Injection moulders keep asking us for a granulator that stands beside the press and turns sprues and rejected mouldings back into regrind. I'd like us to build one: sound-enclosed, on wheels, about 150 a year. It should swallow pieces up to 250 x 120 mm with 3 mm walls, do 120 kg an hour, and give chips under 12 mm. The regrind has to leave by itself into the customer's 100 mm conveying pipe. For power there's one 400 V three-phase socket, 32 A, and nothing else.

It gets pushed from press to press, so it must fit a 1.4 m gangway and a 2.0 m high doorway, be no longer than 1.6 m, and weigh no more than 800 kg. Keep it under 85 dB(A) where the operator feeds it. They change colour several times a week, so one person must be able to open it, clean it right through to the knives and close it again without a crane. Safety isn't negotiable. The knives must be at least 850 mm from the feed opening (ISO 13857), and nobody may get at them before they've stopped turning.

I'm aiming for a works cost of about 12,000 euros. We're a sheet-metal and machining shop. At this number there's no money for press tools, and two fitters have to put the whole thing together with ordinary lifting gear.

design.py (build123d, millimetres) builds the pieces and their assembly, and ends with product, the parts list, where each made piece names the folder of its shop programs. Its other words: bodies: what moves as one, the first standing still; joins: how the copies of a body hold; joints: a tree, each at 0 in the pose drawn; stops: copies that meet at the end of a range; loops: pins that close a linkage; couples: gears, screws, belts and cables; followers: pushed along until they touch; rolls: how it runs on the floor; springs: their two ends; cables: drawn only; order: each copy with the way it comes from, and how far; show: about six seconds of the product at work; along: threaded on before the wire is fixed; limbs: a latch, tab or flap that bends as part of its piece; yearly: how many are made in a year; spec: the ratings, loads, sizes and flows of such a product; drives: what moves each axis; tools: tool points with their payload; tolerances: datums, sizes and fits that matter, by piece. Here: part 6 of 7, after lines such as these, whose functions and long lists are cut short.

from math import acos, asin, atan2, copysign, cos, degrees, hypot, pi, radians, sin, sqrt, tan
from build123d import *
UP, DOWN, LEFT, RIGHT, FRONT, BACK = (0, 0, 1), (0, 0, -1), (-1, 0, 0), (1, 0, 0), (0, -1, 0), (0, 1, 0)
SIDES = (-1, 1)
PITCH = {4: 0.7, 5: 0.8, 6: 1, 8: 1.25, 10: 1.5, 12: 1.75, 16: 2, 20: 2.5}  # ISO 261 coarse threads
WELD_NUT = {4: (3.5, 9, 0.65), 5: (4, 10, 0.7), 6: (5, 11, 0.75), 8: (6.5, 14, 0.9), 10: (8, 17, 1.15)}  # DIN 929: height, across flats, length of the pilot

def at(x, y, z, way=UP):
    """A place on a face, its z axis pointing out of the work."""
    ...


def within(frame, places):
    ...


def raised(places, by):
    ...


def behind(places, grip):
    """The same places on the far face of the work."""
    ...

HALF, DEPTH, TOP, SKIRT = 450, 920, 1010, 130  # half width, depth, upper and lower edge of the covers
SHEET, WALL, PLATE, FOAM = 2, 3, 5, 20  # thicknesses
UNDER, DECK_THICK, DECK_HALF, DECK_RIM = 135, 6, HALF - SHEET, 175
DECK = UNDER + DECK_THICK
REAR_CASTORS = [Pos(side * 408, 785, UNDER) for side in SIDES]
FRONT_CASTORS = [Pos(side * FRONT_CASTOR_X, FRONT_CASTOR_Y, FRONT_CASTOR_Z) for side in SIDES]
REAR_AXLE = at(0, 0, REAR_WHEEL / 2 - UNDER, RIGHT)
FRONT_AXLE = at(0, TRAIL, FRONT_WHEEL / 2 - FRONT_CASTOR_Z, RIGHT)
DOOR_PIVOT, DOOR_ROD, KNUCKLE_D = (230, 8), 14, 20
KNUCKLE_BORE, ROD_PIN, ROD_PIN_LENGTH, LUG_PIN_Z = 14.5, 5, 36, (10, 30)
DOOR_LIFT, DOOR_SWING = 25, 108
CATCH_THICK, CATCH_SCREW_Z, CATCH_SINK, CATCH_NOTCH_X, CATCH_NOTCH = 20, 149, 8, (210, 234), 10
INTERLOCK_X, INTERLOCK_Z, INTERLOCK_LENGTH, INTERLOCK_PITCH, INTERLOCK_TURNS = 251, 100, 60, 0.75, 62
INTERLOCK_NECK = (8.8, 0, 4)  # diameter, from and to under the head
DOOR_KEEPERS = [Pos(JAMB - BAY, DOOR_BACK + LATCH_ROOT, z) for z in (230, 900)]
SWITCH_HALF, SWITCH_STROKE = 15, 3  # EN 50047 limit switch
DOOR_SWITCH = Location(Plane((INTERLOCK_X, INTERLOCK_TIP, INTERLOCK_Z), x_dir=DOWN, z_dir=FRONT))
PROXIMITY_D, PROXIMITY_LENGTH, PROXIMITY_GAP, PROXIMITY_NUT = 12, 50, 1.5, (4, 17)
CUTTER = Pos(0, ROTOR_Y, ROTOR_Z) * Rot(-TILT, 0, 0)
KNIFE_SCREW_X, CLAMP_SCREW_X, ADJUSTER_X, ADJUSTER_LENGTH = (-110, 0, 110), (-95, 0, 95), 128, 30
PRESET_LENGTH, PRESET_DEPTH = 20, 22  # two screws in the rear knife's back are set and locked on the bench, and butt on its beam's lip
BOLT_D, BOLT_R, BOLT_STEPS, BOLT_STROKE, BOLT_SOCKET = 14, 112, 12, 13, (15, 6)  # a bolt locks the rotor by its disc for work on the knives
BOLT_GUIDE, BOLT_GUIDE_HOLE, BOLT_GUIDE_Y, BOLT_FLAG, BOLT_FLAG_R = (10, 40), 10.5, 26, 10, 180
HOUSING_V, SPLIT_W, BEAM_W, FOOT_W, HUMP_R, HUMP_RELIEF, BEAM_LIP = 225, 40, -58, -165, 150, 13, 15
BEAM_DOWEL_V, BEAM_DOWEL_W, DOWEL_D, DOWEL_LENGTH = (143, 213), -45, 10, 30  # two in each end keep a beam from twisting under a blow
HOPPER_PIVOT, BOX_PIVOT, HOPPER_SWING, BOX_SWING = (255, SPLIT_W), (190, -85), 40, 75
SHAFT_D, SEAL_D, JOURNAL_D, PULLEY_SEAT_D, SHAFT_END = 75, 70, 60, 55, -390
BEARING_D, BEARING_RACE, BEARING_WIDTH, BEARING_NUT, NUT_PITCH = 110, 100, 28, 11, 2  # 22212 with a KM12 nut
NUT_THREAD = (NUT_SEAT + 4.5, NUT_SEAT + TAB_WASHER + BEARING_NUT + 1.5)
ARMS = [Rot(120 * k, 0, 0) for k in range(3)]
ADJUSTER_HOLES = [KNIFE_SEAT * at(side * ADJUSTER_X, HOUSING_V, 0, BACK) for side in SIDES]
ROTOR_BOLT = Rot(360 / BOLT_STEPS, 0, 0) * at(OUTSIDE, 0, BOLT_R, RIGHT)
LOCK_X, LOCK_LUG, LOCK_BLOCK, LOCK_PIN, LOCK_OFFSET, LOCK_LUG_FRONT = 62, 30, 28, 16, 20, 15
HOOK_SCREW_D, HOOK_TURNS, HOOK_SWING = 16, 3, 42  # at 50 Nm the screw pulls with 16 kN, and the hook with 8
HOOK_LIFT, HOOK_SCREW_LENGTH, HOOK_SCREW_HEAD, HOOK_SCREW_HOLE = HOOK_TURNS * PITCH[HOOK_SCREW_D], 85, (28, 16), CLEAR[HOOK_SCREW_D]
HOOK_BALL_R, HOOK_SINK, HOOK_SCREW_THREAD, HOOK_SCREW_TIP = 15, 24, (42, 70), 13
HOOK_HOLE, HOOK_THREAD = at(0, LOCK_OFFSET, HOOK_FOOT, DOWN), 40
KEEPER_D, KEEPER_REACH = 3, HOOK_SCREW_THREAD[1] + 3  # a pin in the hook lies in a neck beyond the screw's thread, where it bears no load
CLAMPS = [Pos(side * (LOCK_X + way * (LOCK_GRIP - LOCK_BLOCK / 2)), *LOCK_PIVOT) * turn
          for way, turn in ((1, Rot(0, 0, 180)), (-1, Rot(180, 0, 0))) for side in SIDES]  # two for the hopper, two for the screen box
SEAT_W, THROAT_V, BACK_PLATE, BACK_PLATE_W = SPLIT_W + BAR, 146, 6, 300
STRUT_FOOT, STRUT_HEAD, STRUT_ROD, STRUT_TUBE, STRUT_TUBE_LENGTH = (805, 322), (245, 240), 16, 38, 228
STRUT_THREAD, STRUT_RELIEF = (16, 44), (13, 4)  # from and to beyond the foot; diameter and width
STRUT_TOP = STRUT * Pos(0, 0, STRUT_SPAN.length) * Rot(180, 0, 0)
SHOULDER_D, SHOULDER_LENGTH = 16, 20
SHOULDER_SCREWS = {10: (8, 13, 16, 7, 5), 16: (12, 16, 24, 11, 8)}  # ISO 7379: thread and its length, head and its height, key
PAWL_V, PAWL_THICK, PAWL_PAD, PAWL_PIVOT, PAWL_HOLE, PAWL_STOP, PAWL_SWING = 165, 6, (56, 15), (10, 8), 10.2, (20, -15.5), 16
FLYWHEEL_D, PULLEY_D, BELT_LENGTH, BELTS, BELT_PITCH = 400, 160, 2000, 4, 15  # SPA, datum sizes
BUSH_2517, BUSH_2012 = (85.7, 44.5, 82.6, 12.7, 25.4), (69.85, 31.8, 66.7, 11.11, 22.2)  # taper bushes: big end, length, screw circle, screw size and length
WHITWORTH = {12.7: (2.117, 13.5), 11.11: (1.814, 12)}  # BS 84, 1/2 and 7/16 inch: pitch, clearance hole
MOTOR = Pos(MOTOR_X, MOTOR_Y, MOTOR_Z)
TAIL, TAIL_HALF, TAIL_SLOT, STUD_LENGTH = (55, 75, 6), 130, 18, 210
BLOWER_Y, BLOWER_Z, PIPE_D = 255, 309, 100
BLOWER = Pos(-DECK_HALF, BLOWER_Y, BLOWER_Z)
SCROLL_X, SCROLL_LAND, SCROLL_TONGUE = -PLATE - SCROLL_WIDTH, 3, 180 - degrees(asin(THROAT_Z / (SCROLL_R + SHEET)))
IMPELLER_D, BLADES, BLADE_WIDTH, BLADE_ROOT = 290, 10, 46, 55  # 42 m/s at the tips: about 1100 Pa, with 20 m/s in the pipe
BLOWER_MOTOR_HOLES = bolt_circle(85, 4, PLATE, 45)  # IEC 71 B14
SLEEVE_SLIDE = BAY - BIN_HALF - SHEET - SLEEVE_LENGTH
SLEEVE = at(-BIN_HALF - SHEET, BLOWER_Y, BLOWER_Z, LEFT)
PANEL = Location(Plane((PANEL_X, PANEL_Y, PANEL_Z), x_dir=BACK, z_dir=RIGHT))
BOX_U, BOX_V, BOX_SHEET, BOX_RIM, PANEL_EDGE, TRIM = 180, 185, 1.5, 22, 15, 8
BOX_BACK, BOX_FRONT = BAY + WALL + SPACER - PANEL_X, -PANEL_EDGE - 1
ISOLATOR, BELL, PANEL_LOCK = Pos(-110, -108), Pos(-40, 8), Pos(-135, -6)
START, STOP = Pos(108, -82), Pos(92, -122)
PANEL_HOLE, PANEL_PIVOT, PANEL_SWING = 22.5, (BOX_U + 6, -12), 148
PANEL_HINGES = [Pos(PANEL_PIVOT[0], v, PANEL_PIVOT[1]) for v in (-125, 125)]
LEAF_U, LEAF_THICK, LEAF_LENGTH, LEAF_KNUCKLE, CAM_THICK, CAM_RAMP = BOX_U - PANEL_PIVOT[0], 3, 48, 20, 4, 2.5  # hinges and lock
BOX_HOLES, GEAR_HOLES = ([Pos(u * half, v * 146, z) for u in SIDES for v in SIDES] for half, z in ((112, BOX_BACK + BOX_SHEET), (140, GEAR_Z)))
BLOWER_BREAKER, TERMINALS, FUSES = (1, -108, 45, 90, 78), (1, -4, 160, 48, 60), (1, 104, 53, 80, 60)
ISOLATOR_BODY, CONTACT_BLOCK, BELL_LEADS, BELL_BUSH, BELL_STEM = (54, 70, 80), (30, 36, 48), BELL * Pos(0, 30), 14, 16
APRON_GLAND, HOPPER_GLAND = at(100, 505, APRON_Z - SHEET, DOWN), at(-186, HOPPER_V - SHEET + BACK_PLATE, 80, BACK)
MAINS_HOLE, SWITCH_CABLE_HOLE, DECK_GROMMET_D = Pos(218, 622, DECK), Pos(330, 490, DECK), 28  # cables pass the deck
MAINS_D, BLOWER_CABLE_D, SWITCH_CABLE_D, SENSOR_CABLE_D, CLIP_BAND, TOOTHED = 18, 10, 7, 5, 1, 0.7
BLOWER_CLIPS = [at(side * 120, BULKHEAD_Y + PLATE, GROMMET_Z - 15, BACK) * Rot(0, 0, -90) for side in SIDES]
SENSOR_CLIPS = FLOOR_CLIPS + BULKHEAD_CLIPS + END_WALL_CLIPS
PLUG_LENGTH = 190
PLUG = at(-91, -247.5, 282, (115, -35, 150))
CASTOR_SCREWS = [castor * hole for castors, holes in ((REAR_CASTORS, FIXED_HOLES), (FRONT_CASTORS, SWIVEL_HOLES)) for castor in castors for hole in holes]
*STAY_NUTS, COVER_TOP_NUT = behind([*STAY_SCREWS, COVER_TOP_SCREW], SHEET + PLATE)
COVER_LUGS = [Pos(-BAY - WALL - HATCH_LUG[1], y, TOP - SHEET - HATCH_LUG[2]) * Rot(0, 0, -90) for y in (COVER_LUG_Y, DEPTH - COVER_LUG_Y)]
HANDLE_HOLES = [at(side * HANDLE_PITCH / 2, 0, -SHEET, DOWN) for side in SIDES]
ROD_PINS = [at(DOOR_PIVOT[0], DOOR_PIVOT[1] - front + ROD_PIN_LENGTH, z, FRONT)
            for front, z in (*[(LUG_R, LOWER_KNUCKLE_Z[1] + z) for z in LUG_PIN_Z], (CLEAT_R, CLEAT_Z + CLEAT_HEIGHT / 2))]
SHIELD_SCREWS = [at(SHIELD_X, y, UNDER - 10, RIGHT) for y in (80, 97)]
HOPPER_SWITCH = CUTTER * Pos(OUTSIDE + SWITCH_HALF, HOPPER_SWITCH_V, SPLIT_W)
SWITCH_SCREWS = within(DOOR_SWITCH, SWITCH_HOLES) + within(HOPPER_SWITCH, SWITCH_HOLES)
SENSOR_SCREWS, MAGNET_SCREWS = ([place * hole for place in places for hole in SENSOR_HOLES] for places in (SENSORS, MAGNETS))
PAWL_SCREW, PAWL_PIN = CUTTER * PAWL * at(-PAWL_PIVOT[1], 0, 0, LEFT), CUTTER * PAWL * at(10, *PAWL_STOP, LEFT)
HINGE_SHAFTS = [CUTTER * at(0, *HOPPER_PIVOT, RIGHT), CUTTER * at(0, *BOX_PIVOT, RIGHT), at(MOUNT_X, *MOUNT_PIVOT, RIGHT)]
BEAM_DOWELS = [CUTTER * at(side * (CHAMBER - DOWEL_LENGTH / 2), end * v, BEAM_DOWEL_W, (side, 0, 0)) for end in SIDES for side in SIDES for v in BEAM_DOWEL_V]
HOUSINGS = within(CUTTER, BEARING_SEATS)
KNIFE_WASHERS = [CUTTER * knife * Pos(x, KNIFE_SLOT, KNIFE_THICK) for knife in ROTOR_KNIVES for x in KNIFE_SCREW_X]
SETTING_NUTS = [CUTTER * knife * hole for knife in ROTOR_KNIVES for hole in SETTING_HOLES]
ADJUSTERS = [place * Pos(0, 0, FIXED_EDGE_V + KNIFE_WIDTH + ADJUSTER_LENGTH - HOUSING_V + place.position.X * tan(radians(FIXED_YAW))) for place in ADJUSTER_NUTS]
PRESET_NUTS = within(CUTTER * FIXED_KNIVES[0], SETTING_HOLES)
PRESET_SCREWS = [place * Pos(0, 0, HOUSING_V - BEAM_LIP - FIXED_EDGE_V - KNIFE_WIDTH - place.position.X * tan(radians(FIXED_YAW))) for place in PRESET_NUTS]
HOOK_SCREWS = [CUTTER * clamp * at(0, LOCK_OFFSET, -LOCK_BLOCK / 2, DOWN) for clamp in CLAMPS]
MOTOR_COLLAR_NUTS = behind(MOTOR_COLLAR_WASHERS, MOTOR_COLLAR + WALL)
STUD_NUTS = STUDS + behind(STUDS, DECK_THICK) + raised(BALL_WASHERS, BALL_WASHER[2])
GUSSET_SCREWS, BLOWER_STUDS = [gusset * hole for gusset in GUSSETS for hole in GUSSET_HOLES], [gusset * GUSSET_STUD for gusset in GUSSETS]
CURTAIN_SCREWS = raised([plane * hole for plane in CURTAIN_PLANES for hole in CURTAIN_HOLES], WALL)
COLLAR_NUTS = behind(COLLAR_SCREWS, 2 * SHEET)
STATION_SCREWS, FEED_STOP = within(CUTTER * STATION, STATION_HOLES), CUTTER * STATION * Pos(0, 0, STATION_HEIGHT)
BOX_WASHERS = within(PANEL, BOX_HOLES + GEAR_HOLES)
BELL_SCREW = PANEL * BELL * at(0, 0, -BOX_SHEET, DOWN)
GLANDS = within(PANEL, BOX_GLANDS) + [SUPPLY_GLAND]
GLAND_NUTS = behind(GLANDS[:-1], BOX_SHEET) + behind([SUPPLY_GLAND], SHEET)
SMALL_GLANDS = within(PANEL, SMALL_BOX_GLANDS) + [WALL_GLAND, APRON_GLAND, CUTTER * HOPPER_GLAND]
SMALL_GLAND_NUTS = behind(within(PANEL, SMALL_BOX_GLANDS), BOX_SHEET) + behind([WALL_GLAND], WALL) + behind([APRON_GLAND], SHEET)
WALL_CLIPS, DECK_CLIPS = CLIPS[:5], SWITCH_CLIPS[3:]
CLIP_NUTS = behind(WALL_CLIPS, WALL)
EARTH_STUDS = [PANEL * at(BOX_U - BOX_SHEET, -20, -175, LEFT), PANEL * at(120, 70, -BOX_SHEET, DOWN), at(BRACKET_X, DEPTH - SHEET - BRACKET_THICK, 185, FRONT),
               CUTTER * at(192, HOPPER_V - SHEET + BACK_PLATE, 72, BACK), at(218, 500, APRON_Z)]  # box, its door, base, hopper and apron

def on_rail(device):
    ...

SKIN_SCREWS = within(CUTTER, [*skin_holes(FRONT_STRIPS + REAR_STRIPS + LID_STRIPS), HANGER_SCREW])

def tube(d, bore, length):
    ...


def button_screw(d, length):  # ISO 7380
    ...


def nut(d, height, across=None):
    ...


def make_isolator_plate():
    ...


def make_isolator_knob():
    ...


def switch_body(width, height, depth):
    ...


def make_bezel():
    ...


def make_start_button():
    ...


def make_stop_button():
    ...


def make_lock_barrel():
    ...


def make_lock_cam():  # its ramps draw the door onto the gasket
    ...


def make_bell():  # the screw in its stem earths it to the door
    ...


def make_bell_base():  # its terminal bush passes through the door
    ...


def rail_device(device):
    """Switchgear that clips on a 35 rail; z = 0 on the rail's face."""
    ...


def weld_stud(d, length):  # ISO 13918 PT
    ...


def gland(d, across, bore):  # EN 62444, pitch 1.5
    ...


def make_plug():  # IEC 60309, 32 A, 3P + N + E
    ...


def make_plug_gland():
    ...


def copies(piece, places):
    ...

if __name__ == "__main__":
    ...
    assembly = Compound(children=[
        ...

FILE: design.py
        on_rail(BLOWER_BREAKER) * rail_device(BLOWER_BREAKER),  # Blower breaker-1
        on_rail(TERMINALS) * rail_device(TERMINALS),  # Terminal strip-1
        on_rail(FUSES) * rail_device(FUSES),  # Fuse holder-1
        PANEL * ISOLATOR * make_isolator_plate(),  # Isolator plate-1
        PANEL * ISOLATOR * make_isolator_knob(),  # Isolator knob-1
        PANEL * ISOLATOR * switch_body(*ISOLATOR_BODY),  # Isolator-1
        PANEL * START * make_bezel(),  # Start bezel-1
        PANEL * STOP * make_bezel(),  # Stop bezel-1
        PANEL * START * make_start_button(),  # Start button-1
        PANEL * STOP * make_stop_button(),  # Stop button-1
        PANEL * START * switch_body(*CONTACT_BLOCK),  # Start contact-1
        PANEL * STOP * switch_body(*CONTACT_BLOCK),  # Stop contact-1
        PANEL * PANEL_LOCK * make_bezel(),  # Lock housing-1
        PANEL * PANEL_LOCK * make_lock_barrel(),  # Lock barrel-1
        PANEL * PANEL_LOCK * at(0, 0, -BOX_SHEET, DOWN) * nut(22, 5, 27),  # Lock nut-1
        PANEL * PANEL_LOCK * Pos(0, 0, BOX_FRONT - BOX_SHEET) * make_lock_cam(),  # Lock cam-1
        PANEL * PANEL_LOCK * at(0, 0, BOX_FRONT - BOX_SHEET - CAM_THICK, DOWN) * button_screw(6, 12),  # Cam screw-1
        PANEL * BELL * make_bell(),  # Bell-1
        PANEL * BELL * make_bell_base(),  # Bell base-1
        BELL_SCREW * Pos(0, 0, TOOTHED) * button_screw(6, 12),  # Bell screw-1
        *copies(weld_stud(6, 16), EARTH_STUDS),  # Earth stud
        *copies(tube(11, 6.4, TOOTHED), [*raised(EARTH_STUDS, 1), BELL_SCREW, *BOX_WASHERS]),  # Toothed washer
        *copies(nut(6, 5.2), raised(EARTH_STUDS, 1 + TOOTHED)),  # Earth nut
        *copies(gland(25, 30, MAINS_D), GLANDS),  # Gland
        *copies(nut(25, 5, 30), GLAND_NUTS),  # Gland nut
        *copies(gland(16, 20, BLOWER_CABLE_D), SMALL_GLANDS),  # Small gland
        *copies(nut(16, 5, 20), SMALL_GLAND_NUTS),  # Small gland nut
        CUTTER * PLUG * make_plug(),  # Plug-1
        CUTTER * PLUG * make_plug_gland(),  # Plug gland-1
    ])


# ================================================================ the product
GREEN, OLIVE, BEIGE, BLACK, BRIGHT, ZINC = "#6fb180 paint", "#7ea366 paint", "#b9b29c paint", "blackened steel", "steel", "zinc steel"
S235, S355, C45, CRMO, DC01 = "mild steel S235", "structural steel S355", "steel C45", "alloy steel 42CrMo4", "steel DC01"


def made(material, finish, *names, **more):
    return {name: {"folder": name.lower().replace(" ", "_"), "material": material, "finish": finish, **more} for name in names}


def bought(what, *names, **more):
    return {name: {"bought": what, **more} for name in names}


def threads(d, pitch, places, start, end, male=False):
    """Threads from one depth to another under each place."""
    return [{"male": male, "d": d, "pitch": pitch, "from": point(place, -start), "to": point(place, -end)} for place in places]


def weld_nuts(d, *names):
    return bought(f"weld nut DIN 929 M{d}", *names, material=S235, finish=BRIGHT, threads=threads(d, PITCH[d], ORIGIN, -WELD_NUT[d][0], 0))


def weld_studs(d, length, name):
    return bought(f"weld stud ISO 13918 M{d} x {length}", name, material=S235, finish="copper", threads=threads(d, PITCH[d], ORIGIN, -1, -length, True))


def shoulder_screws(d, length, name):
    thread, reach = SHOULDER_SCREWS[d][:2]
    return bought(f"shoulder screw ISO 7379 {d} x {length}, M{thread}", name, material="steel", finish=BLACK,
                  threads=threads(thread, PITCH[thread], ORIGIN, length, length + reach, True))


def point(place, z=0):
    return [round(value, 4) for value in (place * Pos(0, 0, z)).position]


def way(place, along=UP):
    return [round(value, 6) + 0.0 for value in (place * Pos(*along)).position - place.position]


def one(*names):
    return [f"{name}-1" for name in names]


def each(name, count, first=1):
    return [f"{name}-{first + k}" for k in range(count if isinstance(count, int) else len(count))]


def joined(kind, host, *others):
    return [[other, host, kind] for other in others]


def put(names, origin=UP, travel=60, **more):
    return [{"put": [names] if isinstance(names, str) else names, "from": list(origin), "travel": travel, **more}]


def fit(name, places, travel=50, first=1):
    """Steps that bring copies in along their own axes, those of one direction together."""
    ways = {}
    for copy, place in zip(each(name, places, first), places):
        ways.setdefault(tuple(way(place)), []).append(copy)
    return [step for origin, names in ways.items() for step in put(names, origin, travel)]


def from_sides(name, travel=60, first=1):
    return put(f"{name}-{first}", LEFT, travel) + put(f"{name}-{first + 1}", RIGHT, travel)


def group(name, start, *steps):
    return [{"group": name, "steps": [{"put": [start] if isinstance(start, str) else start}, *[step for run in steps for step in run]]}]


V_REAR, V_FRONT, W_UP, W_DOWN = (way(CUTTER, along) for along in (BACK, FRONT, UP, DOWN))
ORIGIN = [Location()]

PIECES = {
    **made(S235, GREEN, "Deck", "Sill", "Rear tube", "Runner", "Outrigger", "Castor pad", "Stand", "Bulkhead", "Cover bracket", "Hood floor", "Hood rail",
           "Bin guide", "Bin stop", "Mount lug", "Spring bracket", "Switch pad", "Sensor pad", "Hatch lug", "Box grip",
           "Left wall", "Right wall", "Cover stay", "Hatch rail", "Stop bar", "Door edge", "Upper door lug", "Upper knuckle", "Lower knuckle", "Door stop", "Door jamb",
           "Door keeper", "Lower door lug", "Motor plate", "Mount tube", "Mount tail", "Box cheek", "Box front bar", "Box rear bar", "Box skirt",
           "Blower back", "Blower front", "Scroll", "Throat plate", "Outlet bend", "Suction pipe", "Blower lid", "Blower gusset",
           "Door stile", "Door rail", "Door latch", "Seam strip", "Switch shield"),
    **made(S235, GREEN, "Cover lug", folder="hatch_lug"),
    **made(DC01, GREEN, "Apron", "Left cover", "Right cover", "Left cover top", "Right cover top", "Filler plate", "Hatch", "Hood", "Hood end", "Door",
           "Bin trough", "Bin outlet side", "Bin blind side", "Bin front", "Motor collar", "Collar sleeve", "Collar grille", "Bearing cover"),
    **made(S235, GREEN, "Bin spigot"),
    **made(S235, "#9a9da0 paint", "Outlet pipe", "Outlet guard"),
    **made(DC01, OLIVE, "Hopper side", "Front skin", "Rear skin", "Saddle", "Chute trough", "Chute lid", "Upper collar", "Lower collar"),
    **made(S235, OLIVE, "Side liner", "Front liner", "Rear liner", "Liner backing", "Front seat", "Rear seat", "Catch bar", "Hinge lug", "Strut head lug", "Screw strip",
           "Tongue", "Skin post", "Grip cheek", "Grip", "Chute liner", "Mouth plate", "Curtain hanger", "Catch pad", "Station pad"),
    **made(S235, OLIVE, "Back plate", threads=threads(16, 1.5, [HOPPER_GLAND], 0, BACK_PLATE)),
    **made(S235, ZINC, "Curtain bar", "Strut eye", "Strut tube", "Hopper catch", "Impeller hub", "Impeller disc", "Impeller blade"),
    **made(S235, ZINC, "Strut rod", threads=threads(STRUT_ROD, PITCH[STRUT_ROD], behind(ORIGIN, 0), *STRUT_THREAD, True)),
    **made(S355, BLACK, "Rotor bolt", "Bolt flag"),
    **made("bronze CuSn12", "bronze", "Strut seat"),
    **made(DC01, BLACK, "Locating ring"),
    **made("foam", "dark grey foam", "Left lining", "Right lining", "Top lining", "Hatch lining", "Door lining", "Door top lining", "Hopper side lining",
           "Hopper wall lining", "Chute lining", "Door gasket"),
    **made("rubber NR", "black rubber", "Curtain"),
    **made(S355, GREEN, "Hood post", "Left end wall", "Right end wall"),
    **made(S355, BRIGHT, "Rotor star", "Rotor disc"),
    **made(S355, BRIGHT, "Rotor shaft", threads=threads(JOURNAL_D, NUT_PITCH, [at(0, 0, 0, end) for end in (UP, DOWN)], *NUT_THREAD, True)),
    **made(C45, BLACK, "Front beam", threads=threads(8, 1.25, ADJUSTER_HOLES, 0, BEAM_LIP)),
    **made(C45, BLACK, "Rear beam", "Clamp bar", "Drive cap", "Blind cap", "Hinge shaft", "Lock lug", "Swivel block", "Door rod", "Cleat"),
    **made(CRMO, BLACK, "Lock pin"),
    **made(CRMO, BLACK, "Hook", threads=threads(HOOK_SCREW_D, PITCH[HOOK_SCREW_D], [HOOK_HOLE], 0, HOOK_THREAD)),
    **made(CRMO, BLACK, "Hook screw", threads=threads(HOOK_SCREW_D, PITCH[HOOK_SCREW_D], ORIGIN, *HOOK_SCREW_THREAD, True)),
    **made(S235, BLACK, "Door catch", threads=threads(10, INTERLOCK_PITCH, [at(INTERLOCK_X, -CATCH_THICK, INTERLOCK_Z, FRONT)], 0, CATCH_THICK)),
    **made("free-cutting steel 11SMnPb30", ZINC, "Interlock screw", threads=threads(10, INTERLOCK_PITCH, ORIGIN, INTERLOCK_NECK[2], INTERLOCK_LENGTH, True)),
    **made("tool steel D2", BRIGHT, "Rotor knife", "Fixed knife"),
    **made(S355, BLACK, "Screen"),
    **made("cast iron", BLACK, "Flywheel", "Motor pulley", "Bearing housing"),
    **made("aluminium 6061-T6", "aluminium", "Coupling sleeve"),
    **made("spring steel", BLACK, "Hook spring", "Hopper spring"),
    **made(DC01, BEIGE, "Control box", "Box roof", "Box floor", "Panel door"),
    **made("galvanised steel DX51D", ZINC, "Gear plate", "Stand shim"),

    **bought("ISO4762 M4x40", "Switch screw"), **bought("ISO4762 M5x12", "Impeller screw"), **bought("ISO4762 M5x10", "Blower lid screw"),
    **bought("ISO4762 M6x20", "Cap screw"), **bought("ISO4762 M6x12", "Blower screw", "Gusset screw"), **bought("ISO4762 M8x16", "Hatch screw"),
    **bought("ISO4762 M8x25", "Catch screw", finish=ZINC), **bought("ISO4762 M12x45", "Lock lug screw"),
    **bought("ISO4762 M12x30", "Flange screw"), **bought("ISO4762 M16x40", "Beam screw"),
    **bought("ISO4762 M16x55", "Clamp screw"), **bought("ISO4762 M4x12", "Station screw"),
    **bought("ISO4017 M6x10", "Rim screw", "Wall screw"), **bought("ISO4017 M8x20", "Castor screw", "Setting screw"),
    **bought(f"ISO4026 M8x{ADJUSTER_LENGTH}", "Adjuster"), **bought(f"ISO4026 M8x{PRESET_LENGTH}", "Preset screw"), **bought("ISO4017 M12x35", "Motor screw"),
    **bought("ISO4017 M16x40", "Stand screw", "Knife screw"),
    **bought("ISO7380 M4x8", "Skin screw", "Collar screw", finish=OLIVE), **bought("ISO7380 M4x8", "Rail screw"), **bought("ISO7380 M6x10", "Tongue screw", finish=ZINC),
    **bought("ISO7380 M4x10", "Leaf screw"), **bought("ISO7380 M5x8", "Clip screw", "Sensor clip screw"), **bought("ISO7380 M5x12", "Motor collar screw"),
    **bought("ISO7380 M6x12", "Handle screw", "Curtain screw", "Blower motor screw", "Cam screw", "Bell screw"),
    **bought("ISO7380 M8x12", "Cover screw", finish=GREEN), **bought("ISO7380 M8x16", "Stay screw", finish=GREEN),
    **bought("ISO7380 M10x16", "Cover top screw", finish=GREEN),
    **bought("ISO7380 M8x12", "Hood screw", "Chute screw", finish=ZINC), **bought("ISO7380 M10x20", "Tie screw", "Post screw", finish=ZINC),
    **bought("ISO7380 M4x20", "Sensor screw"), **bought("ISO7380 M5x10", "Bearing cover screw", "Shield screw"),
    **bought("ISO7380 M8x16", "Hatch rail screw", "Cover lug screw", finish=ZINC),
    **bought(f"ROD M16x{STUD_LENGTH}", "Tension stud"), **bought("ISO7040 M16", "Strut nut"), **bought("DIN137 M16", "Wave washer"),
    **{name: {"bought": f"taper bush set screw {size} inch BSW", "material": "steel", "finish": BLACK, "threads": threads(d, WHITWORTH[d][0], ORIGIN, 0, length, True)}
       for name, size, (d, length) in (("Flywheel screw", "1/2 x 1", BUSH_2517[3:]), ("Pulley screw", "7/16 x 7/8", BUSH_2012[3:]))},
    **bought("ISO4032 M4", "Rail nut"), **bought("ISO4032 M6", "Earth nut", "Box nut"), **bought("ISO4032 M8", "Blower nut"),
    **bought("ISO4032 M16", "Tension nut"), **bought("ISO4035 M8", "Adjuster nut", "Setting nut", "Preset nut"),
    **bought("ISO7089 M8", "Blower washer"), **bought("ISO7089 M12", "Motor washer"), **bought("ISO7089 M16", "Knife washer", "Strut washer"),
    **bought(f"ISO2338 {DOWEL_D}x{DOWEL_LENGTH}", "Beam dowel"), **bought("DIN6799 12", "Lock clip", "Hinge clip"), **bought("ORING 11x1.5", "Bolt ring"),
    **bought("felt ring 99 x 109 x 5", "Sleeve ring", material="felt", finish="grey felt"),
    **bought("self-adhesive sponge rubber strip 20 x 3", "Saddle seal", material="foam", finish="dark grey foam"),
    **bought("large washer 5.3 x 20 x 1.5", "Impeller washer", material="steel", finish=ZINC),

    **bought("large washer ISO 7093 5.3 x 15 x 1.2", "Motor collar washer", material="steel", finish=ZINC),
    **bought("wedge lock washer pair DIN 25201 5.4 x 9 x 1.8", "Impeller lock washer", material="steel", finish=ZINC),
    **bought("spherical washer with cup DIN 6319 C and G, M16", "Tension washer", material="steel", finish=BLACK),
    **bought("toothed lock washer DIN 6797 A 6.4", "Toothed washer", material="spring steel", finish=ZINC),
    **bought("serrated contact washer 10.5 x 20 x 2", "Post washer", material="spring steel", finish=ZINC),
    **bought("tab lock washer DIN 5406 MB12", "Tab washer", material="steel", finish=BRIGHT),
    **bought("wrapped bronze bush ISO 3547 18 x 20 x 20", "Mount bush", material="phosphor bronze", finish="bronze"),
    **bought(f"spring pin ISO 8752 {KEEPER_D} x {LOCK_BLOCK}", "Keeper pin", material="spring steel", finish=BLACK),
    **bought(f"cable clamp, P-clip {MAINS_D}", "Mains cable clip", material="PA6", finish="#303236 plastic"),
    **bought(f"cable clamp, P-clip {BLOWER_CABLE_D}", "Power cable clip", material="PA6", finish="#303236 plastic"),
    **bought(f"cable clamp, P-clip {SWITCH_CABLE_D}", "Control cable clip", material="PA6", finish="#303236 plastic"),
    **bought(f"cable clamp, P-clip {SENSOR_CABLE_D}", "Sensor cable clip", material="PA6", finish="#303236 plastic"),
    **bought("spacer 16 x 8.4 x 10", "Spacer", material="steel", finish=ZINC),
    **bought(f"spring pin ISO 8752 {ROD_PIN} x {ROD_PIN_LENGTH}", "Spring pin", material="spring steel", finish=BLACK),
    **bought(f"spring pin ISO 8752 {ROD_PIN} x 18", "Catch pin", material="spring steel", finish=BLACK),
    **shoulder_screws(SHOULDER_D, SHOULDER_LENGTH, "Shoulder screw"), **shoulder_screws(*BOLT_GUIDE, "Guide screw"), **shoulder_screws(*PAWL_PIVOT, "Pivot screw"),
    **bought("parallel key DIN 6885 A 16 x 10 x 63", "Rotor key", material="steel", finish=BRIGHT),
    **bought("parallel key DIN 6885 A 12 x 8 x 80", "Motor key", material="steel", finish=BRIGHT),
    **bought("parallel key DIN 6885 A 5 x 5 x 20", "Blower key", material="steel", finish=BRIGHT),
    **bought("spherical roller bearing 22212, 60 x 110 x 28", "Bearing outer ring", "Bearing inner ring", material="steel", finish=BRIGHT, grams=580),
    **bought("bearing lock nut KM12, M60 x 2", "Bearing nut", material="steel", finish=BRIGHT, threads=threads(JOURNAL_D, NUT_PITCH, ORIGIN, -BEARING_NUT, 0)),
    **bought("shaft seal DIN 3760 70 x 90 x 10", "Inner seal", material="rubber NBR", finish="black rubber", grams=55),
    **bought("shaft seal DIN 3760 55 x 72 x 8", "Outer seal", material="rubber NBR", finish="black rubber", grams=30),
    **bought("grease nipple DIN 71412 A M6", "Grease nipple", material="steel", finish=ZINC, threads=threads(6, 1, ORIGIN, 0, 5.5, True)),
    **bought("taper clamp bush 2517, bore 55", "Flywheel bush", material="cast iron", finish=BLACK),
    **bought("taper clamp bush 2012, bore 42", "Pulley bush", material="cast iron", finish=BLACK),
    **bought(f"V-belt SPA {BELT_LENGTH}", "V belt", material="rubber", finish="black rubber", grams=230),
    **bought(MAIN_MOTOR := "induction motor IEC 160M B3, 400 V 11 kW 1460 rpm", "Motor", material="cast iron", finish="#46637a paint", grams=88000),
    **bought(MAIN_MOTOR, "Motor shaft", material="steel", finish=BRIGHT),
    **bought(BLOWER_DRIVE := "induction motor IEC 71 B14, 400 V 0.55 kW 2800 rpm", "Blower motor", material="aluminium", finish="#46637a paint", grams=6200,
             threads=threads(6, 1, BLOWER_MOTOR_HOLES, PLATE, PLATE + 11)),
    **bought(BLOWER_DRIVE, "Blower shaft", material="steel", finish=BRIGHT, threads=threads(5, 0.8, ORIGIN, -30, -17)),
    **bought(FIXED_CASTOR := "fixed castor 125 x 40 with brake and long pedal, nylon wheel, 300 kg", "Fixed fork", material="steel", finish=ZINC),
    **bought(FIXED_CASTOR, "Rear wheel", material="PA6", finish="#d8dade plastic"),
    **bought(SWIVEL_CASTOR := "swivel castor 100 x 40, nylon wheel, 300 kg", "Swivel plate", "Swivel fork", material="steel", finish=ZINC),
    **bought(SWIVEL_CASTOR, "Front wheel", material="PA6", finish="#d8dade plastic"),
    **bought("bridge handle 196, M6", "Handle", material="PA6", finish="#303236 plastic", threads=threads(6, 1, HANDLE_HOLES, SHEET, 16)),
    **bought("clip-on edge trim for 2 mm sheet", "Edge trim", material="rubber", finish="black rubber"),
    **bought("grommet 50 for 3 mm sheet", "Grommet", material="rubber", finish="black rubber"),
    **bought(f"grommet {DECK_GROMMET_D} for {DECK_THICK} mm plate", "Deck grommet", material="rubber", finish="black rubber"),
    **weld_studs(6, 16, "Earth stud"), **weld_studs(6, 20, "Box stud"), **weld_studs(8, 20, "Blower stud"),
    **bought(LIMIT := "safety limit switch EN 50047, plastic plunger, 230 V 3 A", "Limit switch", material="PA6", finish="#b3261e plastic", grams=70),
    **bought(LIMIT, "Plunger", material="acetal (POM)", finish="#303236 plastic"),
    **bought("inductive safety switch M12 x 1, self-monitoring, range 4, 24 V 0.1 A", "Proximity switch", material="brass", finish="chrome", grams=30,
             threads=threads(PROXIMITY_D, 1, ORIGIN, 0, -PROXIMITY_LENGTH, True)),
    **bought("lock nut M12 x 1", "Proximity nut", material="brass", finish="chrome", threads=threads(PROXIMITY_D, 1, ORIGIN, -PROXIMITY_NUT[0], 0)),
    **bought("coded magnetic safety switch 36 x 26 x 13, 24 V 0.4 A", "Guard switch", material="PA6", finish="#b3261e plastic", grams=30),
    **bought("coded actuating magnet 36 x 26 x 13, for use at right angles", "Coded magnet", material="PA6", finish="#b3261e plastic", grams=20),
    **bought("screw-on lift-off hinge 96 x 10", "Hinge pin half", "Hinge eye half", material=S235, finish=ZINC),
    **weld_nuts(4, "Weld nut", "Collar nut"), **weld_nuts(5, "Clip nut", "Motor collar nut", "Bearing cover nut"),
    **weld_nuts(8, "Stay nut"), **weld_nuts(10, "Cover top nut"),
    **bought("DIN rail 35 x 7.5 x 290", "Rail", material="steel", finish=ZINC),
    **bought("contactor 400 V 18 A with a make and two break contacts, coil 230 V, rail clip", "Contactor", material="PA6", finish="#55595e plastic", grams=350),
    **bought("overload relay 10 to 16 A, rail clip", "Overload relay", material="PA6", finish="#55595e plastic", grams=200),
    **bought("star-delta timer 230 V, rail clip", "Timer", material="PA6", finish="#d5d5d0 plastic", grams=110),
    **bought("two-channel safety relay 230 V 5 W, inputs 24 V, rail clip", "Safety relay", material="PA6", finish="#f0b020 plastic", grams=210),
    **bought("circuit breaker 230 V 2 A, rail clip", "Control breaker", material="PA6", finish="#d5d5d0 plastic", grams=120),
    **bought("motor circuit breaker 400 V 1 to 1.6 A with a make and a break contact, rail clip", "Blower breaker", material="PA6", finish="#d5d5d0 plastic", grams=280),
    **bought("fuse holder 3-pole 400 V with fuses 10 x 38 aM 25 A, rail clip", "Fuse holder", material="PA6", finish="#d5d5d0 plastic", grams=200),
    **bought("terminal strip, 16 x 4 and 15 x 1.5 mm2 with earth terminals, rail clip", "Terminal strip", material="PA6", finish="#a9a294 plastic", grams=300),
    **bought("isolator front plate 88, lockable", "Isolator plate", material="PA6", finish="#f0b020 plastic", threads=(NECK := threads(22, 1.5, ORIGIN, 0, 14, True))),
    **bought("isolator front plate 88, lockable", "Isolator knob", material="PA6", finish="#c8283c plastic"),
    **bought("isolator switch 3-pole 400 V 40 A, door mounting", "Isolator", material="PA6", finish="#55595e plastic", grams=260,
             threads=(NECK_NUT := threads(22, 1.5, ORIGIN, BOX_SHEET, 20))),
    **bought("push button 22, green", "Start bezel", material="PA6", finish="chrome", threads=NECK),
    **bought("push button 22, green", "Start button", material="PA6", finish="#3f9a72 plastic"),
    **bought("emergency stop button 22, latching, turn to release", "Stop bezel", material="PA6", finish="#303236 plastic", threads=NECK),
    **bought("emergency stop button 22, latching, turn to release", "Stop button", material="PA6", finish="#9c2434 plastic"),
    **bought(FEED_STATION := "emergency stop button in its box 68 x 68 x 53, latching, two break contacts 230 V 6 A", "Stop station", material="PC",
             finish="#f0b020 plastic", grams=170),
    **bought(FEED_STATION, "Feed stop button", material="PA6", finish="#c8283c plastic"),
    **bought("make contact block 230 V 6 A with holder", "Start contact", material="PA6", finish="#55595e plastic", grams=30, threads=NECK_NUT),
    **bought("double break contact block 230 V 6 A with holder", "Stop contact", material="PA6", finish="#55595e plastic", grams=30, threads=NECK_NUT),
    **bought("quarter-turn cam lock 22", "Lock housing", material="zinc", finish=BLACK, threads=NECK),
    **bought("quarter-turn cam lock 22", "Lock barrel", material="zinc", finish=BLACK, threads=threads(6, 1, [at(0, 0, BOX_FRONT - BOX_SHEET, DOWN)], 0, 12)),
    **bought("cam 35 for a quarter-turn lock", "Lock cam", material="steel", finish=ZINC),
    **bought("lock nut M22 x 1.5", "Lock nut", material="steel", finish=ZINC, threads=threads(22, 1.5, ORIGIN, -5, 0)),
    **bought(ALARM := "alarm bell 132, 230 V 8 W", "Bell", material="steel", finish="stainless steel", grams=300, threads=threads(6, 1, ORIGIN, 0, -14)),
    **bought(ALARM, "Bell base", material="PA6", finish="#303236 plastic", grams=250),
    **bought("cable gland M16 x 1.5", "Small gland", material="PA6", finish="#55595e plastic", threads=threads(16, 1.5, ORIGIN, 0, 9, True)),
    **bought("gland nut M16 x 1.5", "Small gland nut", material="PA6", finish="#55595e plastic", threads=threads(16, 1.5, ORIGIN, -5, 0)),
    **bought("cable gland M25 x 1.5", "Gland", material="PA6", finish="#55595e plastic", threads=threads(25, 1.5, ORIGIN, 0, 9, True)),
    **bought("gland nut M25 x 1.5", "Gland nut", material="PA6", finish="#55595e plastic", threads=threads(25, 1.5, ORIGIN, -5, 0)),
    **bought(MAINS_PLUG := "mains plug IEC 60309 400 V 32 A 3P+N+E with phase inverter", "Plug", material="PA6", finish="#e8383c plastic", grams=260),
    **bought(MAINS_PLUG, "Plug gland", material="PA6", finish="#a09692 plastic", grams=30),
}


def earth_point(k):
    return [f"{name}-{k}" for name in ("Earth stud", "Toothed washer", "Earth nut")]


def fit_earth_point(k):
    return [step for copy in earth_point(k) for step in put(copy, way(EARTH_STUDS[k - 1]), 20)]


HOPPER_BODY = [
    *one("Front liner", "Rear liner", "Front skin", "Rear skin", "Back plate", "Front seat", "Rear seat", "Catch bar", "Strut head lug", "Skin post", "Post washer",
         "Post screw", "Grip", "Chute trough", "Chute lid", "Upper collar", "Lower collar", "Mouth plate", "Curtain hanger", "Catch pad", "Pivot screw",
         "Catch pin", "Liner backing", "Station pad", "Stop station"),
    *[copy for name in ("Hopper side", "Side liner", "Saddle", "Hinge lug", "Tongue", "Tongue screw", "Grip cheek", "Hopper side lining", "Hopper wall lining",
                        "Chute liner", "Chute lining", "Chute screw", "Collar screw", "Collar nut", "Curtain", "Curtain bar", "Saddle seal") for copy in each(name, 2)],
    *each("Screw strip", 6), *each("Skin screw", SKIN_SCREWS), *each("Curtain screw", CURTAIN_SCREWS), "Shoulder screw-1", *earth_point(4),
    "Coded magnet-2", *each("Sensor screw", 2, 7), *each("Station screw", STATION_SCREWS), "Small gland-9"]
HOOKS = range(1, len(CLAMPS) + 1)
BODIES = {
    "frame": ["Deck-1"],
    "rotor": [*one("Rotor shaft", "Flywheel", "Flywheel bush", "Rotor key"), *each("Rotor star", KNIFE_SCREW_X), *each("Rotor knife", ARMS),
              *[copy for name in ("Rotor disc", "Bearing inner ring", "Tab washer", "Bearing nut", "Flywheel screw") for copy in each(name, 2)],
              *each("Knife washer", KNIFE_WASHERS), *each("Knife screw", KNIFE_WASHERS), *each("Setting screw", SETTING_NUTS), *each("Setting nut", SETTING_NUTS)],
    "motor shaft": [*one("Motor shaft", "Motor key", "Motor pulley", "Pulley bush"), *each("Pulley screw", 2)],
    "impeller": [*one("Blower shaft", "Blower key", "Impeller hub", "Impeller disc", "Impeller washer", "Impeller lock washer", "Impeller screw"),
                 *each("Impeller blade", BLADES)],
    "door": [*one("Door", "Door lining", "Door top lining", "Upper door lug", "Lower door lug", "Door rod", "Cleat", "Handle"),
             *[copy for name in ("Door edge", "Door stile", "Door rail", "Door latch", "Handle screw") for copy in each(name, 2)],
             *each("Spring pin", ROD_PINS), "Sensor pad-2", "Coded magnet-1", *each("Sensor screw", 2, 5)],
    "interlock screw": one("Interlock screw"),
    "door plunger": ["Plunger-1"], "hopper plunger": ["Plunger-2"],
    "hopper": HOPPER_BODY,
    "plug": one("Plug", "Plug gland"),
    "strut": one("Strut eye", "Strut rod", "Strut tube", "Strut washer", "Strut nut", "Hopper spring"),
    "hopper catch": one("Hopper catch"),
    "rotor bolt": one("Rotor bolt", "Bolt flag", "Bolt ring"),
    "screen box": [*each("Box cheek", 2), *each("Box skirt", 2), *one("Box front bar", "Box rear bar", "Box grip"), "Catch bar-2"],
    "screen": one("Screen"),
    "bin": [*one("Bin trough", "Bin outlet side", "Bin blind side", "Bin front", "Bin spigot"), "Handle-2", *each("Handle screw", 2, 3)],
    "coupling": one("Coupling sleeve", "Sleeve ring"),
    **{f"swivel {k}": [f"Swivel block-{k}", f"Hook spring-{k}"] for k in HOOKS},
    **{f"hook {k}": [f"Hook-{k}", f"Keeper pin-{k}"] for k in HOOKS},
    **{f"hook screw {k}": [f"Hook screw-{k}"] for k in HOOKS},
    "panel door": [*one("Panel door", "Door gasket", "Isolator plate", "Isolator", "Start bezel", "Stop bezel", "Lock housing", "Lock nut", "Bell", "Bell screw"),
                   *one("Bell base", "Start contact", "Stop contact"), *each("Hinge eye half", 2), *each("Weld nut", 4, 5), *each("Leaf screw", 4, 5),
                   *earth_point(2), "Toothed washer-6"],
    "isolator knob": one("Isolator knob"), "start button": one("Start button"), "stop button": one("Stop button"), "feed stop button": one("Feed stop button"),
    "panel lock": one("Lock barrel", "Lock cam", "Cam screw"),
    **{f"{name.lower()} {k}": [f"{name}-{k}"] for name in ("Rear wheel", "Swivel fork", "Front wheel") for k in (1, 2)},
}

# Welds are MAG fillets, stitched on sheet; nuts are projection-welded and studs stud-welded; linings are self-adhesive.
# Seals, bushes and spring pins grip by their own oversize, and are drawn as fitted; the dowels (m6 in H7) are tapped into the beams' blind holes
JOINS = [
    *joined("weld", "Deck-1", *each("Runner", 2), *each("Stand", 2), *each("Cover bracket", 4), *each("Hood post", 2), *each("Bin guide", 2),
            *each("Outrigger", 2), *each("Castor pad", 2), *each("Mount lug", 2), *each("Hatch lug", 2), "Sensor pad-1",
            *one("Sill", "Rear tube", "Bin stop", "Bulkhead", "Spring bracket", "Switch pad", "Hood rail")),
    *joined("weld", "Hood floor-1", *each("Hood post", 2), "Hood rail-1"),
    *joined("weld", "Bulkhead-1", *each("Stand", 2)), *joined("weld", "Sill-1", *each("Runner", 2)), *joined("weld", "Rear tube-1", *each("Runner", 2)),
    *joined("weld", "Right wall-1", *one("Cover stay", "Upper knuckle", "Lower knuckle", "Seam strip"), *each("Clip nut", CLIP_NUTS), *each("Box stud", BOX_HOLES)),
    *joined("weld", "Left wall-1", *one("Door stop", "Door jamb"), *each("Motor collar nut", MOTOR_COLLAR_NUTS)),
    *joined("weld", "Door jamb-1", *each("Door keeper", DOOR_KEEPERS)), *joined("weld", "Left cover top-1", *each("Cover lug", COVER_LUGS)),
    *joined("weld", "Cover stay-1", *each("Stay nut", STAY_NUTS), "Cover top nut-1"), *joined("weld", "Chute trough-1", *each("Collar nut", COLLAR_NUTS), "Station pad-1"),
    *joined("weld", "Left wall-1", *each("Bearing cover nut", 3)), *joined("weld", "Right wall-1", *each("Bearing cover nut", 3, 4)),
    *joined("weld", "Hatch rail-1", "Apron-1"),
    *joined("weld", "Left cover-1", "Left cover top-1"), *joined("weld", "Right cover-1", "Right cover top-1"),
    *joined("weld", "Hood-1", *each("Hood end", 2)),
    *joined("weld", "Door-1", *each("Door edge", 2), "Sensor pad-2"), *joined("weld", "Door edge-2", *one("Upper door lug", "Lower door lug")),
    *joined("weld", "Door stile-1", *each("Door latch", DOOR_KEEPERS)),
    *joined("weld", "Rotor shaft-1", *each("Rotor star", KNIFE_SCREW_X), *each("Rotor disc", 2)),
    *[join for k in (1, 2) for join in (
        *joined("weld", f"Box cheek-{k}", *one("Box front bar", "Box rear bar", "Box grip"), *each("Box skirt", 2)),
        *joined("weld", "Door-1", f"Door stile-{k}", f"Door rail-{k}"), *joined("weld", f"Door stile-{k}", f"Door edge-{k}", *each("Door rail", 2)),
        *joined("weld", f"Side liner-{k}", *one("Front liner", "Rear liner", "Liner backing", "Front seat", "Rear seat", "Back plate"), f"Saddle-{k}"),
        *joined("weld", f"Hopper side-{k}", *one("Front seat", "Rear seat", "Back plate"), f"Saddle-{k}", f"Tongue-{k}", f"Grip cheek-{k}", f"Screw strip-{k}",
                f"Screw strip-{k + 2}"),
        *joined("weld", "Grip-1", f"Grip cheek-{k}"), *joined("weld", f"Runner-{k}", f"Outrigger-{k}"),
        *joined("weld", "Chute trough-1", f"Chute liner-{k}", f"Screw strip-{k + 4}"), *joined("weld", "Curtain hanger-1", f"Chute liner-{k}"),
        *joined("glue", f"Saddle-{k}", f"Saddle seal-{k}"),
        *joined("glue", f"Side liner-{k}", f"Hopper side lining-{k}"), *joined("glue", f"Chute liner-{k}", f"Chute lining-{k}"),
        *joined("press", f"Bearing housing-{k}", f"Inner seal-{k}"))],
    *joined("weld", "Back plate-1", *each("Hinge lug", 2), "Strut head lug-1"),
    *joined("weld", "Rear seat-1", *one("Rear liner", "Liner backing", "Back plate")), *joined("weld", "Rear liner-1", "Liner backing-1"),
    *joined("weld", "Front seat-1", *one("Front liner", "Catch bar")), *joined("weld", "Box front bar-1", "Catch bar-2"), *joined("weld", "Front liner-1", "Skin post-1"),
    *joined("weld", "Mouth plate-1", *one("Upper collar", "Lower collar")),
    *joined("weld", "Strut eye-1", *one("Strut rod", "Strut tube")), *joined("weld", "Hopper side-1", "Catch pad-1"), *joined("press", "Catch pad-1", "Catch pin-1"),
    *joined("weld", "Rotor bolt-1", "Bolt flag-1"), *joined("weld", "Collar sleeve-1", *one("Motor collar", "Collar grille")),
    *joined("weld", "Bin outlet side-1", *one("Bin trough", "Bin front", "Bin spigot")), *joined("weld", "Bin blind side-1", *one("Bin trough", "Bin front")),
    *joined("weld", "Motor plate-1", *one("Mount tube", "Mount tail")),
    *joined("weld", "Blower back-1", *one("Scroll", "Throat plate", "Suction pipe"), *each("Blower stud", BLOWER_STUDS)),
    *joined("weld", "Blower front-1", *one("Scroll", "Throat plate")),
    *joined("weld", "Outlet bend-1", *one("Throat plate", "Outlet pipe")), *joined("weld", "Outlet pipe-1", "Outlet guard-1"),
    *joined("weld", "Impeller disc-1", "Impeller hub-1", *each("Impeller blade", BLADES)),
    *joined("weld", "Control box-1", *one("Box roof", "Box floor"), *each("Weld nut", 4), *each("Box stud", GEAR_HOLES, 5)),
    *joined("weld", "Panel door-1", *each("Weld nut", 4, 5)),
    *[[stud, host, "weld"] for stud, host in zip(each("Earth stud", EARTH_STUDS), [*one("Control box", "Panel door"), "Cover bracket-4", *one("Back plate", "Apron")])],
    *joined("glue", "Left cover-1", "Left lining-1"), *joined("glue", "Right cover-1", "Right lining-1"), *joined("glue", "Hatch-1", "Hatch lining-1"),
    *joined("glue", "Left cover top-1", "Top lining-1"), *joined("glue", "Right cover top-1", "Top lining-2"),
    *joined("glue", "Door-1", *one("Door lining", "Door top lining")), *joined("glue", "Panel door-1", "Door gasket-1"),
    *joined("glue", "Front liner-1", "Hopper wall lining-1"), *joined("glue", "Rear skin-1", "Hopper wall lining-2"),
    *joined("press", "Door rod-1", *each("Spring pin", ROD_PINS)), *joined("press", "Drive cap-1", "Outer seal-1"),
    *joined("press", "Front beam-1", *each("Beam dowel", 4)), *joined("press", "Rear beam-1", *each("Beam dowel", 4, 5)),
    *joined("press", "Mount tube-1", *each("Mount bush", 2)), *[[f"Keeper pin-{k}", f"Hook-{k}", "press"] for k in HOOKS],
    *joined("clamp", "Flywheel bush-1", "Rotor shaft-1"), *joined("clamp", "Pulley bush-1", "Motor shaft-1"),
    *joined("clamp", "Right cover-1", "Edge trim-1"),
    *joined("snap", "Rail-1", *each("Contactor", 3), *one("Overload relay", "Timer", "Control breaker", "Safety relay")),
    *joined("snap", "Rail-2", *one("Blower breaker", "Terminal strip", "Fuse holder")),
]


def joint(name, kind, on, place, along=UP, moves=None, **more):
    return {"name": name, "type": kind, "on": on, "moves": moves or name, "at": point(place), "axis": way(place, along), **more}


UNLOCKED = {"interlock screw": 360 * INTERLOCK_TURNS}
DOOR_OPEN = {**UNLOCKED, "door.turn": DOOR_SWING}
BIN_TRAVEL, CURTAIN_SWING = 450, 58  # pushed open, the flaps lie under the chute's lid
BIN_OUT = {"coupling": SLEEVE_SLIDE, "bin": BIN_TRAVEL}
SLACK = {f"hook screw {k}": 360 * HOOK_TURNS for k in HOOKS}
SWUNG = {f"swivel {k}": HOOK_SWING for k in HOOKS}
# The motor's swing (TAKE_UP) and the knives' travel in their slots are set with a spanner and locked; they are no joints here
JOINTS = [
    joint("rotor", "hinge", "frame", CUTTER, LEFT),
    joint("motor shaft", "hinge", "frame", MOTOR, LEFT),
    joint("impeller", "hinge", "frame", BLOWER * Pos(SCROLL_X, 0, 0), LEFT),
    joint("interlock screw", "screw", "frame", DOOR_SWITCH, pitch=INTERLOCK_PITCH, range=[0, 360 * (INTERLOCK_LENGTH / INTERLOCK_PITCH + 2)], comes_out=True),
    joint("door plunger", "slide", "frame", DOOR_SWITCH, range=[0, SWITCH_STROKE]),
    joint("door", "turn-slide", "frame", Pos(*DOOR_PIVOT, TOP / 2), range={"slide": [0, DOOR_LIFT], "turn": [0, DOOR_SWING]},
          after={**UNLOCKED, "door.slide": DOOR_LIFT}, holds_by="hand"),
    joint("coupling", "slide", "frame", SLEEVE, range=[0, SLEEVE_SLIDE], holds_by=["Sleeve ring-1", "Suction pipe-1"]),
    joint("bin", "slide", "frame", Pos(0, BLOWER_Y, DECK), FRONT, range=[0, BIN_TRAVEL], comes_out=True, after={**DOOR_OPEN, "coupling": SLEEVE_SLIDE}),
    *[entry for k, clamp, screw in zip(HOOKS, within(CUTTER, CLAMPS), HOOK_SCREWS) for entry in (
        joint(f"swivel {k}", "hinge", "frame", clamp, LEFT, range=[0, HOOK_SWING], after={**DOOR_OPEN, f"hook screw {k}": 360 * HOOK_TURNS},
              holds_by=[f"Wave washer-{k}", f"Swivel block-{k}"]),
        joint(f"hook {k}", "slide", f"swivel {k}", screw, DOWN, range=[0, HOOK_LIFT]),
        joint(f"hook screw {k}", "screw", f"hook {k}", screw, pitch=PITCH[HOOK_SCREW_D], range=[0, 360 * HOOK_TURNS], after=DOOR_OPEN))],
    joint("hopper", "hinge", "frame", HINGE_SHAFTS[0], DOWN, range=[0, HOPPER_SWING], after={**DOOR_OPEN, **SLACK, **SWUNG}),
    joint("plug", "ball", "hopper", CUTTER * PLUG * Pos(0, 0, PLUG_LENGTH), slack=True),  # it hangs on its cable, which bends
    joint("hopper plunger", "slide", "frame", HOPPER_SWITCH, range=[0, SWITCH_STROKE]),
    joint("strut", "hinge", "hopper", STRUT_TOP, RIGHT),
    joint("hopper catch", "hinge", "hopper", PAWL_SCREW * Pos(0, 0, -PAWL_PIVOT[1] / 2), DOWN, range=[0, PAWL_SWING]),
    joint("rotor bolt", "slide", "frame", CUTTER * ROTOR_BOLT, DOWN, range=[0, BOLT_STROKE], after={**DOOR_OPEN, **SLACK, **SWUNG, "hopper": HOPPER_SWING},
          holds_by=["Bolt ring-1", "Right end wall-1"]),
    joint("screen box", "hinge", "frame", HINGE_SHAFTS[1], range=[0, BOX_SWING], after={**DOOR_OPEN, **BIN_OUT, **SLACK, **SWUNG}, holds_by=["Hook-3", "Catch bar-2"]),
    joint("screen", "slide", "screen box", CUTTER, range=[0, 40], comes_out=True, holds_by="hand",
          after={**DOOR_OPEN, **BIN_OUT, **SLACK, **SWUNG, "screen box": BOX_SWING}),
    joint("panel door", "hinge", "frame", PANEL * PANEL_HINGES[0], BACK, range=[0, PANEL_SWING], after={"panel lock": 90}, lifts_off=True),
    joint("panel lock", "hinge", "panel door", PANEL * PANEL_LOCK, DOWN, range=[0, 90]),
    joint("isolator knob", "hinge", "panel door", PANEL * ISOLATOR, DOWN, range=[0, 90]),
    joint("start button", "slide", "panel door", PANEL * START, DOWN, range=[0, 4]),
    joint("stop button", "slide", "panel door", PANEL * STOP, DOWN, range=[0, 4]),
    joint("feed stop button", "slide", "hopper", FEED_STOP, DOWN, range=[0, 4]),
    *[entry for k, rear, front in zip((1, 2), REAR_CASTORS, FRONT_CASTORS) for entry in (
        joint(f"rear wheel {k}", "hinge", "frame", rear * REAR_AXLE),
        joint(f"swivel fork {k}", "hinge", "frame", front),
        joint(f"front wheel {k}", "hinge", f"swivel fork {k}", front * FRONT_AXLE))],
]

ORDER = [
    *group("switch shield", "Proximity switch-1", put("Proximity nut-1", LEFT, 25), put("Switch shield-1", LEFT, 25), put("Proximity nut-2", LEFT, 25)),
    *group("base", "Deck-1",
           put(each("Runner", 2), DOWN), put(each("Outrigger", 2), DOWN), put(one("Sill", "Rear tube", "Switch pad", "Hood rail"), DOWN),
           put(each("Hood post", 2), DOWN), put("Hood floor-1", DOWN), put(each("Castor pad", 2)),
           put([*each("Cover bracket", 4), *each("Bin guide", 2), "Bin stop-1", *each("Mount lug", 2), "Spring bracket-1", *each("Hatch lug", 2), "Sensor pad-1"]),
           put(each("Stand", 2)), put("Bulkhead-1", UP, 400),
           fit_earth_point(3), fit("Control cable clip", DECK_CLIPS, 20, 4), fit("Power cable clip", BLOWER_CLIPS, 20), fit("Clip screw", DECK_CLIPS + BLOWER_CLIPS, 20, 6),
           put([*each("Fixed fork", 2), *each("Rear wheel", 2), *each("Swivel plate", 2), *each("Swivel fork", 2), *each("Front wheel", 2)], DOWN),
           [{"put": each("Castor screw", CASTOR_SCREWS)[k::2], "path": [[0, 0, -21], [0, end * 80, 0]]} for k, end in enumerate(SIDES)],
           put(each("Deck grommet", 2), UP, 15),
           put(one("Limit switch", "Plunger"), DOWN), fit("Switch screw", SWITCH_SCREWS[:2]), put("@switch shield", RIGHT, 50), fit("Shield screw", SHIELD_SCREWS, 20),
           put("Guard switch-1"), fit("Sensor screw", SENSOR_SCREWS[:2]), fit("Sensor cable clip", SENSOR_CLIPS[:4], 20), fit("Sensor clip screw", SENSOR_CLIPS[:4], 20),
           put(each("Tension stud", 2)), fit("Tension nut", STUD_NUTS[:2], STUD_LENGTH), fit("Tension nut", STUD_NUTS[2:4], 30, 3),
           put(each("Tension nut", 2, 5), UP, 100), put(each("Tension washer", 2), UP, 100)),
    {"put": ["@base"]},

    # cutter unit
    *group("rotor", "Rotor shaft-1", put("Rotor star-2", RIGHT, 300), put("Rotor star-1", LEFT, 320), put("Rotor star-3", RIGHT, 200), from_sides("Rotor disc", 260)),
    *[step for k in (1, 2) for step in group(f"housing {k}", f"Bearing housing-{k}", put(f"Inner seal-{k}", way(HOUSINGS[k - 1])), put(f"Grease nipple-{k}", V_FRONT, 20))],
    *group("drive cap", "Drive cap-1", put("Outer seal-1", RIGHT)),
    *group("front beam", "Front beam-1", fit("Beam dowel", BEAM_DOWELS[:4])),
    *group("rear beam", "Rear beam-1", fit("Beam dowel", BEAM_DOWELS[4:], first=5)),
    *[step for k in range(len(ARMS)) for step in (
        *[entry for n in (2 * k + 1, 2 * k + 2) for entry in group(f"setter {n}", f"Setting screw-{n}", put(f"Setting nut-{n}", way(SETTING_NUTS[n - 1], DOWN), 20))],
        *group(f"knife {k + 1}", f"Rotor knife-{k + 1}", put([f"@setter {2 * k + 1}", f"@setter {2 * k + 2}"], way(SETTING_NUTS[2 * k]), 20)))],
    *[step for k, place in enumerate(ADJUSTERS, 1) for step in group(f"adjuster {k}", f"Adjuster-{k}", put(f"Adjuster nut-{k}", way(place, DOWN), 35))],
    *group("rear knife", "Fixed knife-1", fit("Preset screw", PRESET_SCREWS, 25), fit("Preset nut", PRESET_NUTS, 20)),
    *group("screen box", "Box cheek-1", put([*each("Box skirt", 2), "Box grip-1"], RIGHT), put("Box cheek-2", RIGHT),
           put(one("Box front bar", "Box rear bar"), W_UP), put("Catch bar-2", W_DOWN)),
    *[step for k, side in zip((1, 2), SIDES) for step in group(
        f"lock {k}", f"Lock lug-{k}", put(f"Lock pin-{k}", RIGHT), put(f"Wave washer-{k}", (side, 0, 0)), put(f"Wave washer-{k + 2}", (-side, 0, 0)),
        put(f"Swivel block-{k}", (side, 0, 0)), put(f"Swivel block-{k + 2}", (-side, 0, 0)),
        put(each("Lock clip", 2, 2 * k - 1), V_FRONT, 20))],
    *group("rotor bolt", "Rotor bolt-1", put("Bolt flag-1", RIGHT), put("Bolt ring-1", LEFT, 15)),
